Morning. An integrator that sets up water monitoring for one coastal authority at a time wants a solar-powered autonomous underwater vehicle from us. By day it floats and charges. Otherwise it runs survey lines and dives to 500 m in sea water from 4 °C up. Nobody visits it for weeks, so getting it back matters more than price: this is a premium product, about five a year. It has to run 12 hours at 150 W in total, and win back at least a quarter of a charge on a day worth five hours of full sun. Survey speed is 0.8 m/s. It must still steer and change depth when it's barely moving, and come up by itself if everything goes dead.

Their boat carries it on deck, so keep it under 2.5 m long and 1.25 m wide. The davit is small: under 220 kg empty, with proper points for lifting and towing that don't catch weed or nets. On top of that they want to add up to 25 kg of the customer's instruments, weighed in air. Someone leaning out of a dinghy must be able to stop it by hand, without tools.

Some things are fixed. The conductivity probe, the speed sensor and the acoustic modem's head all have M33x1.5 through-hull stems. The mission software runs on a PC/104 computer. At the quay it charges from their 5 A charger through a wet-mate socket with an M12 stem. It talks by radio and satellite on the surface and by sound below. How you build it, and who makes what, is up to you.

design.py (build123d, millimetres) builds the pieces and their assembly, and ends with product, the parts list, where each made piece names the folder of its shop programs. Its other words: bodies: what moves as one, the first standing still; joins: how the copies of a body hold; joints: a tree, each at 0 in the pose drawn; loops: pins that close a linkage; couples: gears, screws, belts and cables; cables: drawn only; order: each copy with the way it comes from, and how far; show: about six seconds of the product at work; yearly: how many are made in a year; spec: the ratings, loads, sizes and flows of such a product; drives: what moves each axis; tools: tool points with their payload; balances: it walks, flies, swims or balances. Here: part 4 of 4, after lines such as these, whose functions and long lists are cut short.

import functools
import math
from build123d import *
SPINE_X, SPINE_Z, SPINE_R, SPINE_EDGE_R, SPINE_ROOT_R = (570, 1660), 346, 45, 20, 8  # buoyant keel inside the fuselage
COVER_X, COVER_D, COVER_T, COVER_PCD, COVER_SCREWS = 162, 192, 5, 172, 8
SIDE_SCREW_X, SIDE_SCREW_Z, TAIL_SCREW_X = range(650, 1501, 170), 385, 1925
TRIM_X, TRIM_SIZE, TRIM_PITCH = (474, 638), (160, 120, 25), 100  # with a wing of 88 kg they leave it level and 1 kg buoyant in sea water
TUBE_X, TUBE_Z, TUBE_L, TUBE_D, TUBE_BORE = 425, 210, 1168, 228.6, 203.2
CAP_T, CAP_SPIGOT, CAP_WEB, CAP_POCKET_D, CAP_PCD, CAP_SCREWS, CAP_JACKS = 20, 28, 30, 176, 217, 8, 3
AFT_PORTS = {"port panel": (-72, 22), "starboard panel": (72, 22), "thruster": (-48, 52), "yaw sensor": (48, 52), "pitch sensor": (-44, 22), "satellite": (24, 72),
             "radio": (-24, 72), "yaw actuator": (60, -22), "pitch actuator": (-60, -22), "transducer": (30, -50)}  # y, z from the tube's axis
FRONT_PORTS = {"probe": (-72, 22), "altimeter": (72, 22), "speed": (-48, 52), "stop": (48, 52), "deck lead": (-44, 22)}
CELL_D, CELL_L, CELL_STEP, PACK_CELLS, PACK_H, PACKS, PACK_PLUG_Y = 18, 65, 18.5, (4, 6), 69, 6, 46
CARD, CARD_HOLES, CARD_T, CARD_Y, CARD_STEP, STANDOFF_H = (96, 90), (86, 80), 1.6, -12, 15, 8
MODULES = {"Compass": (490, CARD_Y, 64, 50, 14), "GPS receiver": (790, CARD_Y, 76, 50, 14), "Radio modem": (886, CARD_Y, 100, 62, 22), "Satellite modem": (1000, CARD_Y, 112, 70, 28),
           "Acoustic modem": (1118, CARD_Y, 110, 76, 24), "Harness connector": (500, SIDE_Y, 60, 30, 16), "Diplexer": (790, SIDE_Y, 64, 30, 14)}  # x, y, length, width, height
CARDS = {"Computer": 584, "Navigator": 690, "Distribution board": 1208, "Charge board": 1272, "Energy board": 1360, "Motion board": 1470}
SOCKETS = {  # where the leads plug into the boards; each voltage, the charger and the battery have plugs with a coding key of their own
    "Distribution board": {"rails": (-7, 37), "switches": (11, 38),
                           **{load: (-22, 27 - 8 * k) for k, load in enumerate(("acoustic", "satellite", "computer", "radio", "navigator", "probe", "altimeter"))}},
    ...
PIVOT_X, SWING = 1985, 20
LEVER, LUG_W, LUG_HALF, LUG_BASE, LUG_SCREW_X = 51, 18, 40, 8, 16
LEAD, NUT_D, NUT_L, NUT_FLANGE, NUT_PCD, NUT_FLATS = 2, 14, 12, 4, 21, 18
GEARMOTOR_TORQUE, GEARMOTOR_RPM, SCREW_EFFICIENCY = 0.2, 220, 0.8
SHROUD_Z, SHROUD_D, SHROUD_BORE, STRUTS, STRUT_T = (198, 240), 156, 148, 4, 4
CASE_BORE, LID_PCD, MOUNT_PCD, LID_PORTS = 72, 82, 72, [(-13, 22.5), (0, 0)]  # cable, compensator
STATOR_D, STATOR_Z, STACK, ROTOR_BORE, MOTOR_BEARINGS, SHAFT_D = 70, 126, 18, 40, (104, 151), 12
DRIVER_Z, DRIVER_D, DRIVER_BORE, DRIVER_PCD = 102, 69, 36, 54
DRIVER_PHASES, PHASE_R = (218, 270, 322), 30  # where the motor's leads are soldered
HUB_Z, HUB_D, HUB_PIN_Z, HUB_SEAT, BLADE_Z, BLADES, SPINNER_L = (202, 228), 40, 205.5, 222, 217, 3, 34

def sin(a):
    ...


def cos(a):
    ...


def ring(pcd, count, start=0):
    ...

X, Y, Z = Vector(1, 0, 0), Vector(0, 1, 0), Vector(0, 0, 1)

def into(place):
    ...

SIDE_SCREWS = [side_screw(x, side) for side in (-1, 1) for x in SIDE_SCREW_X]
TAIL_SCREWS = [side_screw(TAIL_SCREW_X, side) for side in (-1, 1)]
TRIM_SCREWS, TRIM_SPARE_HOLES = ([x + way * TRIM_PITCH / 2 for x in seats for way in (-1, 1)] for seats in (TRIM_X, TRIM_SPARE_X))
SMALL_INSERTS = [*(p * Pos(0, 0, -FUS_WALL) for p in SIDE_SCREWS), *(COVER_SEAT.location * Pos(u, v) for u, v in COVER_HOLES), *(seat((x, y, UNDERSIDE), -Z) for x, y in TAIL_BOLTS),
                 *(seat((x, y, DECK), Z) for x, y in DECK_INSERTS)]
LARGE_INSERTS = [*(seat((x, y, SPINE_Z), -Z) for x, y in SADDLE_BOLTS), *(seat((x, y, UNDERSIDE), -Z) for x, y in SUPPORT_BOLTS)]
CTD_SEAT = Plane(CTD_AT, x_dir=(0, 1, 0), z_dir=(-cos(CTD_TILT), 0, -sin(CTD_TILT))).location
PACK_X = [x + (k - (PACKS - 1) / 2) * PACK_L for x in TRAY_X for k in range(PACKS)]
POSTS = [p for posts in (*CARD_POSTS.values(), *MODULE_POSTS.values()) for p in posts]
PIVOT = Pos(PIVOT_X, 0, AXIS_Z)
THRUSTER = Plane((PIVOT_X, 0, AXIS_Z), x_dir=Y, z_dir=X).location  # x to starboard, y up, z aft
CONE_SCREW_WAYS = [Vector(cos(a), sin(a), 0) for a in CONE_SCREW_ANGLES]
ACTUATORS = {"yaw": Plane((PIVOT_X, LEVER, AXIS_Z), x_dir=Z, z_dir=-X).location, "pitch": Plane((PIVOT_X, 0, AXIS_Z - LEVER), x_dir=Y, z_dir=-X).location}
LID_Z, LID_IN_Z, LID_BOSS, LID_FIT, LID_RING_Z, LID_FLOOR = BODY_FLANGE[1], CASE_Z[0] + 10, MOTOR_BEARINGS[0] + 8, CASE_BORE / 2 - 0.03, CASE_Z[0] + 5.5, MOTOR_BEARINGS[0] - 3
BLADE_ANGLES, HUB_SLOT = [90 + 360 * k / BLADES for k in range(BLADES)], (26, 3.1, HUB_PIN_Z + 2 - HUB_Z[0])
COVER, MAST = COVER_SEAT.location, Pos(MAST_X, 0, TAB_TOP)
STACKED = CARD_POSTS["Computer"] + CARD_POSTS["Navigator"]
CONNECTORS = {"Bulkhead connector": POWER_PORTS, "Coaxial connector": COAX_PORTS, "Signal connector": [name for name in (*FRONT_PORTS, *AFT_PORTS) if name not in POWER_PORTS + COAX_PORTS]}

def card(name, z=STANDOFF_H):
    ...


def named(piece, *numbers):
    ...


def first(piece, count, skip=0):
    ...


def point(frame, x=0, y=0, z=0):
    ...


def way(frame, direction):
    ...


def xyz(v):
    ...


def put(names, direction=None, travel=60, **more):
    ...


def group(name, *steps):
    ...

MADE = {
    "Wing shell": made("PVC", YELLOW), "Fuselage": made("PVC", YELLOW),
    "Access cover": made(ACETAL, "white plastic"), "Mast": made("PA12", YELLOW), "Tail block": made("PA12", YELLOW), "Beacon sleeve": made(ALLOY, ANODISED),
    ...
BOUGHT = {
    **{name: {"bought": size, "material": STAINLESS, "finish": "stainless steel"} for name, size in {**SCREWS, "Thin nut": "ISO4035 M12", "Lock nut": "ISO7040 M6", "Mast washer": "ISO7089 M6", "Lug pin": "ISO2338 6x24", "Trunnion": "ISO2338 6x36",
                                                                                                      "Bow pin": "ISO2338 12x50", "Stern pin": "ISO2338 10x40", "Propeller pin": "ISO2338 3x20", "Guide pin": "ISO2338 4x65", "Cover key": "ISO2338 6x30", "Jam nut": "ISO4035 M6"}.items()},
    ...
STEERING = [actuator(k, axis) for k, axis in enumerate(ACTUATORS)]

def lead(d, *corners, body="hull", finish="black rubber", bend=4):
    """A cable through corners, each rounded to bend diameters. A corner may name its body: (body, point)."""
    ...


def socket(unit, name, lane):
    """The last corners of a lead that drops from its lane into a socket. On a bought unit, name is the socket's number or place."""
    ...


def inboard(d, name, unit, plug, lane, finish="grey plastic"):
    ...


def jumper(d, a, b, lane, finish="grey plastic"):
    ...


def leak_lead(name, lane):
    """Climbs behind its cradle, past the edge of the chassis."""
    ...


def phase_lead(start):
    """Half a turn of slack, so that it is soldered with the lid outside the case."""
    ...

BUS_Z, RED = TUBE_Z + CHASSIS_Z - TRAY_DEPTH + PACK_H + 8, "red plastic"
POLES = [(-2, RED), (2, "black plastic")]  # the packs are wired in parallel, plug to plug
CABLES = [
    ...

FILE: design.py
    lead(4, point(THRUSTER, *LID_PORTS[0], LID_Z + 8), point(THRUSTER, *SOCKETS["Thruster driver"]["supply"], DRIVER_Z), body="thruster", finish=RED),
    *map(phase_lead, DRIVER_PHASES),
    lead(1, *(point(card("Navigator"), x, 0, z) for x, z in ((38, CARD_STEP + 12), (38, CARD_STEP + 20), (54, CARD_STEP + 20), (54, 4), (40, 4))), finish="grey plastic"),  # ribbon
    *(lead(3, *((x, PACK_PLUG_Y + y, z) for x, z in ((a + 2, BUS_Z), (a + 2, BUS_Z + 13), (b - 2, BUS_Z + 13), (b - 2, BUS_Z))), finish=finish) for a, b in zip(PACK_X, PACK_X[1:]) for y, finish in POLES),
    *(lead(3, (PACK_X[-1] + 2, PACK_PLUG_Y + y, BUS_Z), (PACK_X[-1] + 2, PACK_PLUG_Y + y, TUBE_Z + 22), (PACK_X[-2] + 20, PACK_PLUG_Y + y, TUBE_Z + 22), *(p + X * y for p in socket("Energy board", "battery", 38)), finish=finish) for y, finish in POLES),
    inboard(3, "port panel", "Charge board", "solar", 46, RED), inboard(3, "starboard panel", "Charge board", "solar", 42, RED), inboard(3, "thruster", "Energy board", "thruster", 56, RED),
    inboard(2, "thruster", "Motion board", "thruster", 50), inboard(3, "deck lead", "Charge board", "charger", 72, RED), inboard(2, "deck lead", "Computer", "ethernet", 52), inboard(2, "stop", "Energy board", "stop", 76),
    *(inboard(3, name, "Motion board", name, lane) for name, lane in (("yaw actuator", 30), ("pitch actuator", 30), ("yaw sensor", 50), ("pitch sensor", 35))),
    inboard(3, "satellite", "Diplexer", 2, 64), inboard(3, "radio", "Radio modem", 1, 68), inboard(3, "transducer", "Acoustic modem", 1, 60),
    inboard(2, "probe", "Serial card", (-20, -38), 45), *(inboard(2, name, "Navigator card", name, lane) for name, lane in (("altimeter", 48), ("speed", 56), ("depth", 60))),
    jumper(2, ("Diplexer", 1), ("Satellite modem", 1), 52), jumper(2, ("Diplexer", 0), ("GPS receiver", 1), 34), jumper(2, ("GPS receiver", 0), ("Navigator card", "gps"), 44),
    lead(2, *socket("Compass", 0, 88)[::-1], (550, -24, TUBE_Z + 88), (600, -40, TUBE_Z + 64), *socket("Navigator card", "compass", 64), finish="grey plastic"),
    jumper(3, ("Charge board", "battery"), ("Energy board", "charge"), 34, RED),
    jumper(2, ("Navigator card", "motion"), ("Motion board", "serial"), 48), jumper(2, ("Navigator card", "host"), ("Serial card", (24, 38)), 52),
    jumper(3, ("Energy board", "actuators"), ("Motion board", "power"), 30, RED), jumper(2, ("Energy board", "serial"), ("Serial card", (10, -38)), 67),
    jumper(4, ("Energy board", "rails"), ("Distribution board", "rails"), 62, RED), jumper(2, ("Energy board", "switches"), ("Distribution board", "switches"), 54), jumper(2, ("Energy board", "hold"), ("Charge board", "hold"), 27),
    *(jumper(2, ("Distribution board", load), to, lane, RED) for load, to, lane in (("acoustic", ("Acoustic modem", 2), 38), ("satellite", ("Satellite modem", 2), 42), ("computer", ("Computer", "supply"), 58),
                                                                                    ("radio", ("Radio modem", 2), 46), ("navigator", ("Navigator card", "power"), 74))),
    inboard(2, "probe", "Distribution board", "probe", 63, RED), inboard(2, "altimeter", "Distribution board", "altimeter", 70, RED), leak_lead("fore leak", 64), leak_lead("aft leak", 40),
    lead(1.5, (PACK_X[-3], PACK_PLUG_Y + 4.5, BUS_Z), (PACK_X[-3], PACK_PLUG_Y + 4.5, TUBE_Z + 30), *socket("Energy board", "thermistor", 30), finish="grey plastic"),
    *(jumper(2, (name, 0), ("Serial card", (x, 38)), lane) for name, x, lane in (("Radio modem", 8, 80), ("Satellite modem", -8, 84), ("Acoustic modem", -24, 88)))]

COVER_UP, BOW = way(COVER, Z), way(CTD_SEAT, Z)
SMALL, LARGE = first("Small insert", len(SMALL_INSERTS)), first("Large insert", len(LARGE_INSERTS))
SIDE = len(SIDE_SCREW_X)
STEERING_TORQUE = round(2 * math.pi * SCREW_EFFICIENCY * GEARMOTOR_TORQUE / LEAD * LEVER * cos(SWING), 1)
STEERING_SPEED = round(math.degrees(GEARMOTOR_RPM / 60 * LEAD / LEVER), 1)
ON_CAPS = [[f"{piece}-{k + 1}" for piece, names in CONNECTORS.items() for k, name in enumerate(names) if name in ports] for ports in (FRONT_PORTS, AFT_PORTS)]
ORDER = [  # the motor and the cans are filled with oil and bled once they are shut
    put("Wing shell-1"), put("Wing core-1", in_place="poured"), put(SMALL[:SIDE], into(SIDE_SCREWS[0]) * -1, 30), put(SMALL[SIDE:2 * SIDE], into(SIDE_SCREWS[-1]) * -1, 30), put(SMALL[2 * SIDE:-4], COVER_UP), put(SMALL[-4:-2] + LARGE, -Z), put(SMALL[-2:], Z),
    group("bow eye", put("Bow eye-1"), put("Bow pin-1", Y)), put("@bow eye", -Z, 150), *(step for n in (1, 2) for step in (group(f"stern eye {n}", put(f"Stern eye-{n}"), put(f"Stern pin-{n}", Y)), put(f"@stern eye {n}", -Z))),
    put("Cover key-1", COVER_UP), put("Panel bedding-1", in_place="poured"), *(put([f"Solar laminate-{n}", f"Solar cells-{n}", f"Terminal pot-{n}"], Z) for n in (1, 2)),
    put("Beacon sleeve-1", Z, 220), put("Beacon-1", Z, 220), put("Beacon collar-1", Z, 80), put("Beacon screw-1", X, 30),
    group("deck socket", put("Socket shelf-1"), put("Deck socket-1", Z), put("Thin nut-4", -Z)), put("@deck socket", path=[[0, 10, 0], [0, 0, 120]]),
    group("mast", put("Mast-1"), put(first("Mast insert", 2), -Z), put(["Satellite antenna-1"], Z), put("Radio whip-1", path=[[0, 0, 30]]), put(named("Thin nut", 2, 3), -Z, 100), put(first("Antenna plug", 2), -Z, 100)),
    put("@mast", Z), put(first("Mast washer", 2), -Z), put(first("Mast screw", 2), -Z),
    group("tail block", put("Tail block-1"), *(put(f"Heat-set insert-{k + 1}", into(p) * -1) for k, p in enumerate(TAIL_SCREWS))), put("@tail block", -Z, 160), put(first("Block screw", 2), -Z, 140),
    *(group(f"tray {k + 1}", put(f"Battery tray-{k + 1}"), put(first("Clinch nut", 6, 6 * k), -Z, 90), *(put(name, Z, 90) for name in first("Battery pack", PACKS, PACKS * k))) for k in (0, 1)),
    group("chassis", put("Chassis-1"), put(first("Standoff", len(POSTS)), -Z), put(first("Cradle", 3), -Z, 120), put(first("Cradle screw", 6), Z), put(first("Leak probe", 2), X, 15), put(first("Leak probe screw", 2), X, 15),
          put(first("Battery pad", 2), -Z), put("@tray 1", -Z), put("@tray 2", -Z), put(first("Tray screw", 12), Z)),
    group("dry section", put("Aft cap-1"), put(named("Cap O-ring", 3, 4), -X), put([*ON_CAPS[1], "Bonding link-2"], X), put("Anode-3", X), put("Anode screw-3", X), put("@chassis", -X), put(first("Tongue screw", 2), -X, 30),
          put(first("Compass spacer", 4), Z), put([f"{name}-1" for name in (*CARDS, *MODULES)], Z), put(first("Card spacer", len(STACKED)), Z), put(["Serial card-1", "Navigator card-1"], Z), put(first("Board screw", len(POSTS)), Z)),

    group("front cap", put("Front cap-1"), put(named("Cap O-ring", 1, 2), X), put([*ON_CAPS[0], "Depth sensor-1", "Purge plug-1", "Bonding link-1"], -X), put("Anode-2", -X), put("Anode screw-2", -X)),
    group("tube", put("Pressure tube-1"), put("@dry section", X, TUBE_L), put(first("Cap screw", CAP_SCREWS, CAP_SCREWS), X), put("@front cap", -X), put(first("Cap screw", CAP_SCREWS), -X)),
    *(step for unit in STEERING for step in unit["steps"]),
    group("rotor", put("Propeller shaft-1"), put("Rotor-1", -X), put(["Motor bearing inner ring-1", "Motor bearing outer ring-1"], -X), put(["Motor bearing inner ring-2", "Motor bearing outer ring-2"], X, 110)),
    group("lid", put("Motor lid-1"), put("Lid O-ring-1", X), put(["Penetrator-3", "Compensator-1"], -X), put(first("Driver spacer", 2), X), put("Thruster driver-1", X), put(first("Driver screw", 2), X)),
    group("case", put("Motor case-1"), *(put(name, way(THRUSTER, (x, y, 0)), 20) for name, (x, y) in zip(first("Strut", STRUTS), ring(2, STRUTS))), put("Shroud-1", X)),
    group("propeller", put("Propeller hub-1"), *(put(f"Propeller blade-{k + 1}", way(THRUSTER, (cos(a), sin(a), 0))) for k, a in enumerate(BLADE_ANGLES)), put(first("Blade screw", BLADES), X)),
    group("motor", put("@case"), put(["Stator-1", "Windings-1"], -X, 90), put("Wave washer-1", -X, 90), put("@rotor", -X, 180), put("@lid", -X), put(first("Lid screw", 4), -X), put("Shaft seal-1", X),
          put("Propeller pin-1", path=[[0, 20, 0], [60, 0, 0]]), put("@propeller", X), put("Spinner-1", X), put("Button anode-4", X), put("Button screw-4", X), put("Fill plug-3", Z)),
    group("yoke", put("Thruster body-1"), *(put(f"Pivot bush-{n}", path=[[0, side * 12, 0], [-40, 0, 0]]) for n, side in ((3, -1), (4, 1))), put(first("Actuator lug", 2), -X), put(first("Body lug screw", 4), X),
          put("Button anode-3", -X), put("Button screw-3", -X)),
    group("thruster section", put("Hanger-1"), *(put(f"Pivot bush-{n}", path=[[0, 0, side * 12], [40, 0, 0]]) for n, side in ((1, -1), (2, 1))), put("Anode-1", -Y), put("Anode screw-1", -Y),
          put("Cross-1", X), put("Pivot pin-1", Z), put("Pivot pin-2", -Z), put("@yoke", X), put("Pivot pin-3", Y), put("Pivot pin-4", -Y),
          put(["Sensor magnet-1", "Angle sensor-1"], Z), put(["Sensor magnet-2", "Angle sensor-2"], -Y), put(named("Sensor screw", 1, 2), Z), put(named("Sensor screw", 3, 4), -Y),
          *(step for unit in STEERING for step in unit["fitting"]), put("@motor", X, 140), put(first("Motor screw", 4), -X, 30), put("Support plate-1", Z), put(first("Hanger screw", 3), Z)),
    put("@thruster section", -Z, 300), put(named("Support bolt", 1, 2), -Z, 300), *(put(f"Support bolt-{n}", path=[[0, 0, -40], [0, side * 40, 0], [0, 0, -260]]) for n, side in ((3, -1), (4, 1))),
    put(first("Saddle", 2), -Z), put(first("Saddle washer", 4), -Z), put(first("Saddle bolt", 4), -Z), put("@tube", -Z, 300),
    *(step for n in (1, 2) for step in (group(f"strap {n}", put(f"Strap-{n}"), put(f"Strap liner-{n}", Z, 200)), put(f"@strap {n}", -Z, 200))), put(first("Strap bolt", 4), -Z),
    group("sensor block", put("Sensor block-1"), put(named("Heat-set insert", 3, 4), -Y), put("Altimeter-1", Z, 120), put("Pinger-1", Z), put(first("Sensor set screw", 2), -Y)),
    group("fuselage", put("Fuselage-1"), put("Probe mount-1", BOW), put("Conductivity probe-1", BOW, 200), put("Stem nut-2", -BOW, 170), put("Transducer fairing-1", -Z), put("Acoustic transducer-1", -Z, 100), put("Stem nut-3", Z),
          put("@sensor block", Z, 400), put(first("Trim weight", len(TRIM_X)), Z, 400), put(first("Trim screw", len(TRIM_SCREWS)), -Z)),
    put("@fuselage", -Z, 420), *(put(names, into(p) * -1, 30) for names, p in ((first("Fuselage screw", SIDE), SIDE_SCREWS[0]), (first("Fuselage screw", SIDE, SIDE), SIDE_SCREWS[-1]))),
    *(put(f"Fuselage screw-{2 * SIDE + k + 1}", into(p) * -1, 30) for k, p in enumerate(TAIL_SCREWS)),
    *(put(f"Tail cone-{n}", path=[[12, side * 7, 0], [12.5, side * 2.5, 0], [0, side * 100, 0]]) for n, side in ((1, 1), (2, -1))),  # aft until the ball is out of the fuselage
    *(put([f"Cone post screw-{k + 1}", f"Cone screw-{k + 1}"], way(THRUSTER, out), 35) for k, out in enumerate(CONE_SCREW_WAYS)),
    group("cover", put("Access cover-1"), put(["Speed sensor-1", "Paddle wheel-1"], COVER_UP, 70), put(["Stop switch-1", "Stop plug-1"], COVER_UP), put(["Stem nut-1", "Thin nut-1"], -COVER_UP, 70)),
    put("@cover", COVER_UP, 80), put(first("Cover screw", COVER_SCREWS), COVER_UP)]

product = {
    "name": "Solar-powered autonomous underwater vehicle",
    "yearly": 5,
    "pieces": {**{name: {"folder": name.lower().replace(" ", "_"), **entry} for name, entry in MADE.items()}, **BOUGHT},
    "bodies": {
        "hull": ["Wing shell-1"],
        "cross": ["Cross-1", *first("Pivot pin", 4), *first("Sensor magnet", 2)],
        "thruster": [*(f"{name}-1" for name in ("Thruster body", "Motor case", "Shroud", "Stator", "Windings", "Wave washer", "Shaft seal", "Motor lid", "Lid O-ring", "Thruster driver", "Compensator")),
                     *(name for piece, count in (("Body lug screw", 4), ("Strut", STRUTS), ("Motor bearing outer ring", 2), ("Lid screw", 4), ("Driver spacer", 2), ("Driver screw", 2), ("Motor screw", 4), ("Tail cone", 2), ("Cone post screw", 4), ("Cone screw", 4))
                       for name in first(piece, count)),
                     *named("Pivot bush", 3, 4), *named("Sensor screw", 3, 4), "Angle sensor-2", "Penetrator-3", "Fill plug-3", "Button anode-3", "Button screw-3", *(name for unit in STEERING for name in unit["on thruster"])],
        "propeller": ["Propeller shaft-1", "Rotor-1", "Propeller pin-1", "Propeller hub-1", "Spinner-1", "Button anode-4", "Button screw-4", *first("Motor bearing inner ring", 2), *first("Propeller blade", BLADES), *first("Blade screw", BLADES)],
        **{name: body for unit in STEERING for name, body in unit["bodies"].items()}},
    "joins": [  # every screw and pin thread of the thruster section is also set in threadlocker
        *([name, "Wing shell-1", "glue"] for name in ("Wing core-1", "Beacon sleeve-1", "Socket shelf-1", "Panel bedding-1")),  # the core bonds as it cures
        *([name, "Wing core-1", "glue"] for name in (*SMALL, *LARGE, "Cover key-1", "Bow eye-1", *first("Stern eye", 2))),
        *([f"{part}-{n}", f"Solar laminate-{n}", "glue"] for part in ("Solar cells", "Terminal pot") for n in (1, 2)),  # by the panel's maker
        *([name, "Panel bedding-1", "glue"] for name in first("Solar laminate", 2)),
        *([name, "Fuselage-1", "glue"] for name in ("Probe mount-1", "Transducer fairing-1", "Sensor block-1")),
        *([name, "Chassis-1", "glue"] for name in first("Battery pad", 2)),  # self-adhesive
        *([f"Strap liner-{n}", f"Strap-{n}", "glue"] for n in (1, 2)),
        *([name, host, "press"] for names, host in (  # the knurled inserts are melted in, and the standoffs and nuts clinched
            (["Bow pin-1"], "Bow eye-1"), (["Stern pin-1"], "Stern eye-1"), (["Stern pin-2"], "Stern eye-2"), (first("Mast insert", 2), "Mast-1"), (named("Heat-set insert", 1, 2), "Tail block-1"), (named("Heat-set insert", 3, 4), "Sensor block-1"),
            (first("Standoff", len(POSTS)), "Chassis-1"), (first("Clinch nut", 6), "Battery tray-1"), (first("Clinch nut", 6, 6), "Battery tray-2"), (named("Pivot bush", 1, 2), "Hanger-1"), (named("Pivot bush", 3, 4), "Thruster body-1"),
            (["Stator-1", "Shaft seal-1"], "Motor case-1"), ([*first("Motor bearing inner ring", 2), "Propeller pin-1"], "Propeller shaft-1")) for name in names),
        ["Rotor-1", "Propeller shaft-1", "glue"], ["Sensor magnet-1", "Pivot pin-1", "glue"], ["Sensor magnet-2", "Pivot pin-4", "glue"],
        *([name, host, "weld"] for name in first("Strut", STRUTS) for host in ("Motor case-1", "Shroud-1")),  # TIG fillets
        *(join for unit in STEERING for join in unit["joins"])],
    "joints": [
        {"name": "yaw", "type": "hinge", "on": "hull", "moves": "cross", "at": xyz(PIVOT.position), "axis": [0, 0, 1], "range": [-SWING, SWING]},
        {"name": "pitch", "type": "hinge", "on": "cross", "moves": "thruster", "at": xyz(PIVOT.position), "axis": [0, 1, 0], "range": [-SWING, SWING]},
        {"name": "propeller", "type": "hinge", "on": "thruster", "moves": "propeller", "at": xyz(point(THRUSTER, z=STATOR_Z)), "axis": [1, 0, 0]},
        *(joint for unit in STEERING for joint in unit["joints"])],
    "loops": [unit["loop"] for unit in STEERING],
    "couples": [unit["couple"] for unit in STEERING],
    "drives": [
        *({"joint": axis, "by": [f"Gearmotor-{k + 1}", f"Gearmotor shaft-{k + 1}"], "rated": STEERING_TORQUE, "peak": 2 * STEERING_TORQUE, "speed": STEERING_SPEED} for k, axis in enumerate(ACTUATORS)),
        {"joint": "propeller", "by": ["Stator-1", "Rotor-1"], "rated": 0.9, "peak": 1.25, "speed": 9000}],  # 1500 rpm, within the driver's 6 A
    "tools": [{"on": "Wing shell-1", "at": [sum(SPINE_X) / 2, 0, SPINE_Z], "payload_kg": 25}],  # in air; trim weight comes out for what the payload weighs in water
    "balances": True,  # it floats, with its buoyancy 28 mm above its weight; ashore it lies in a cradle
    "cables": CABLES,
    "order": ORDER,
    "show": [{"move": {"propeller": 720}, "seconds": 1, "steady": True}, {"move": {"propeller": 1440, "yaw": SWING}, "seconds": 1}, {"move": {"propeller": 2520, "yaw": -SWING}, "seconds": 1.5},
             {"move": {"propeller": 3240, "yaw": 0, "pitch": SWING}, "seconds": 1}, {"move": {"propeller": 4320, "pitch": -SWING}, "seconds": 1.5}, {"move": {"propeller": 5040, "pitch": 0}, "seconds": 1}],
    "spec": {"grams": 200000, "size": [2300, 1100, None], "volts": 32, "watts": 150, "ip": 68, "run_hours": 12}}
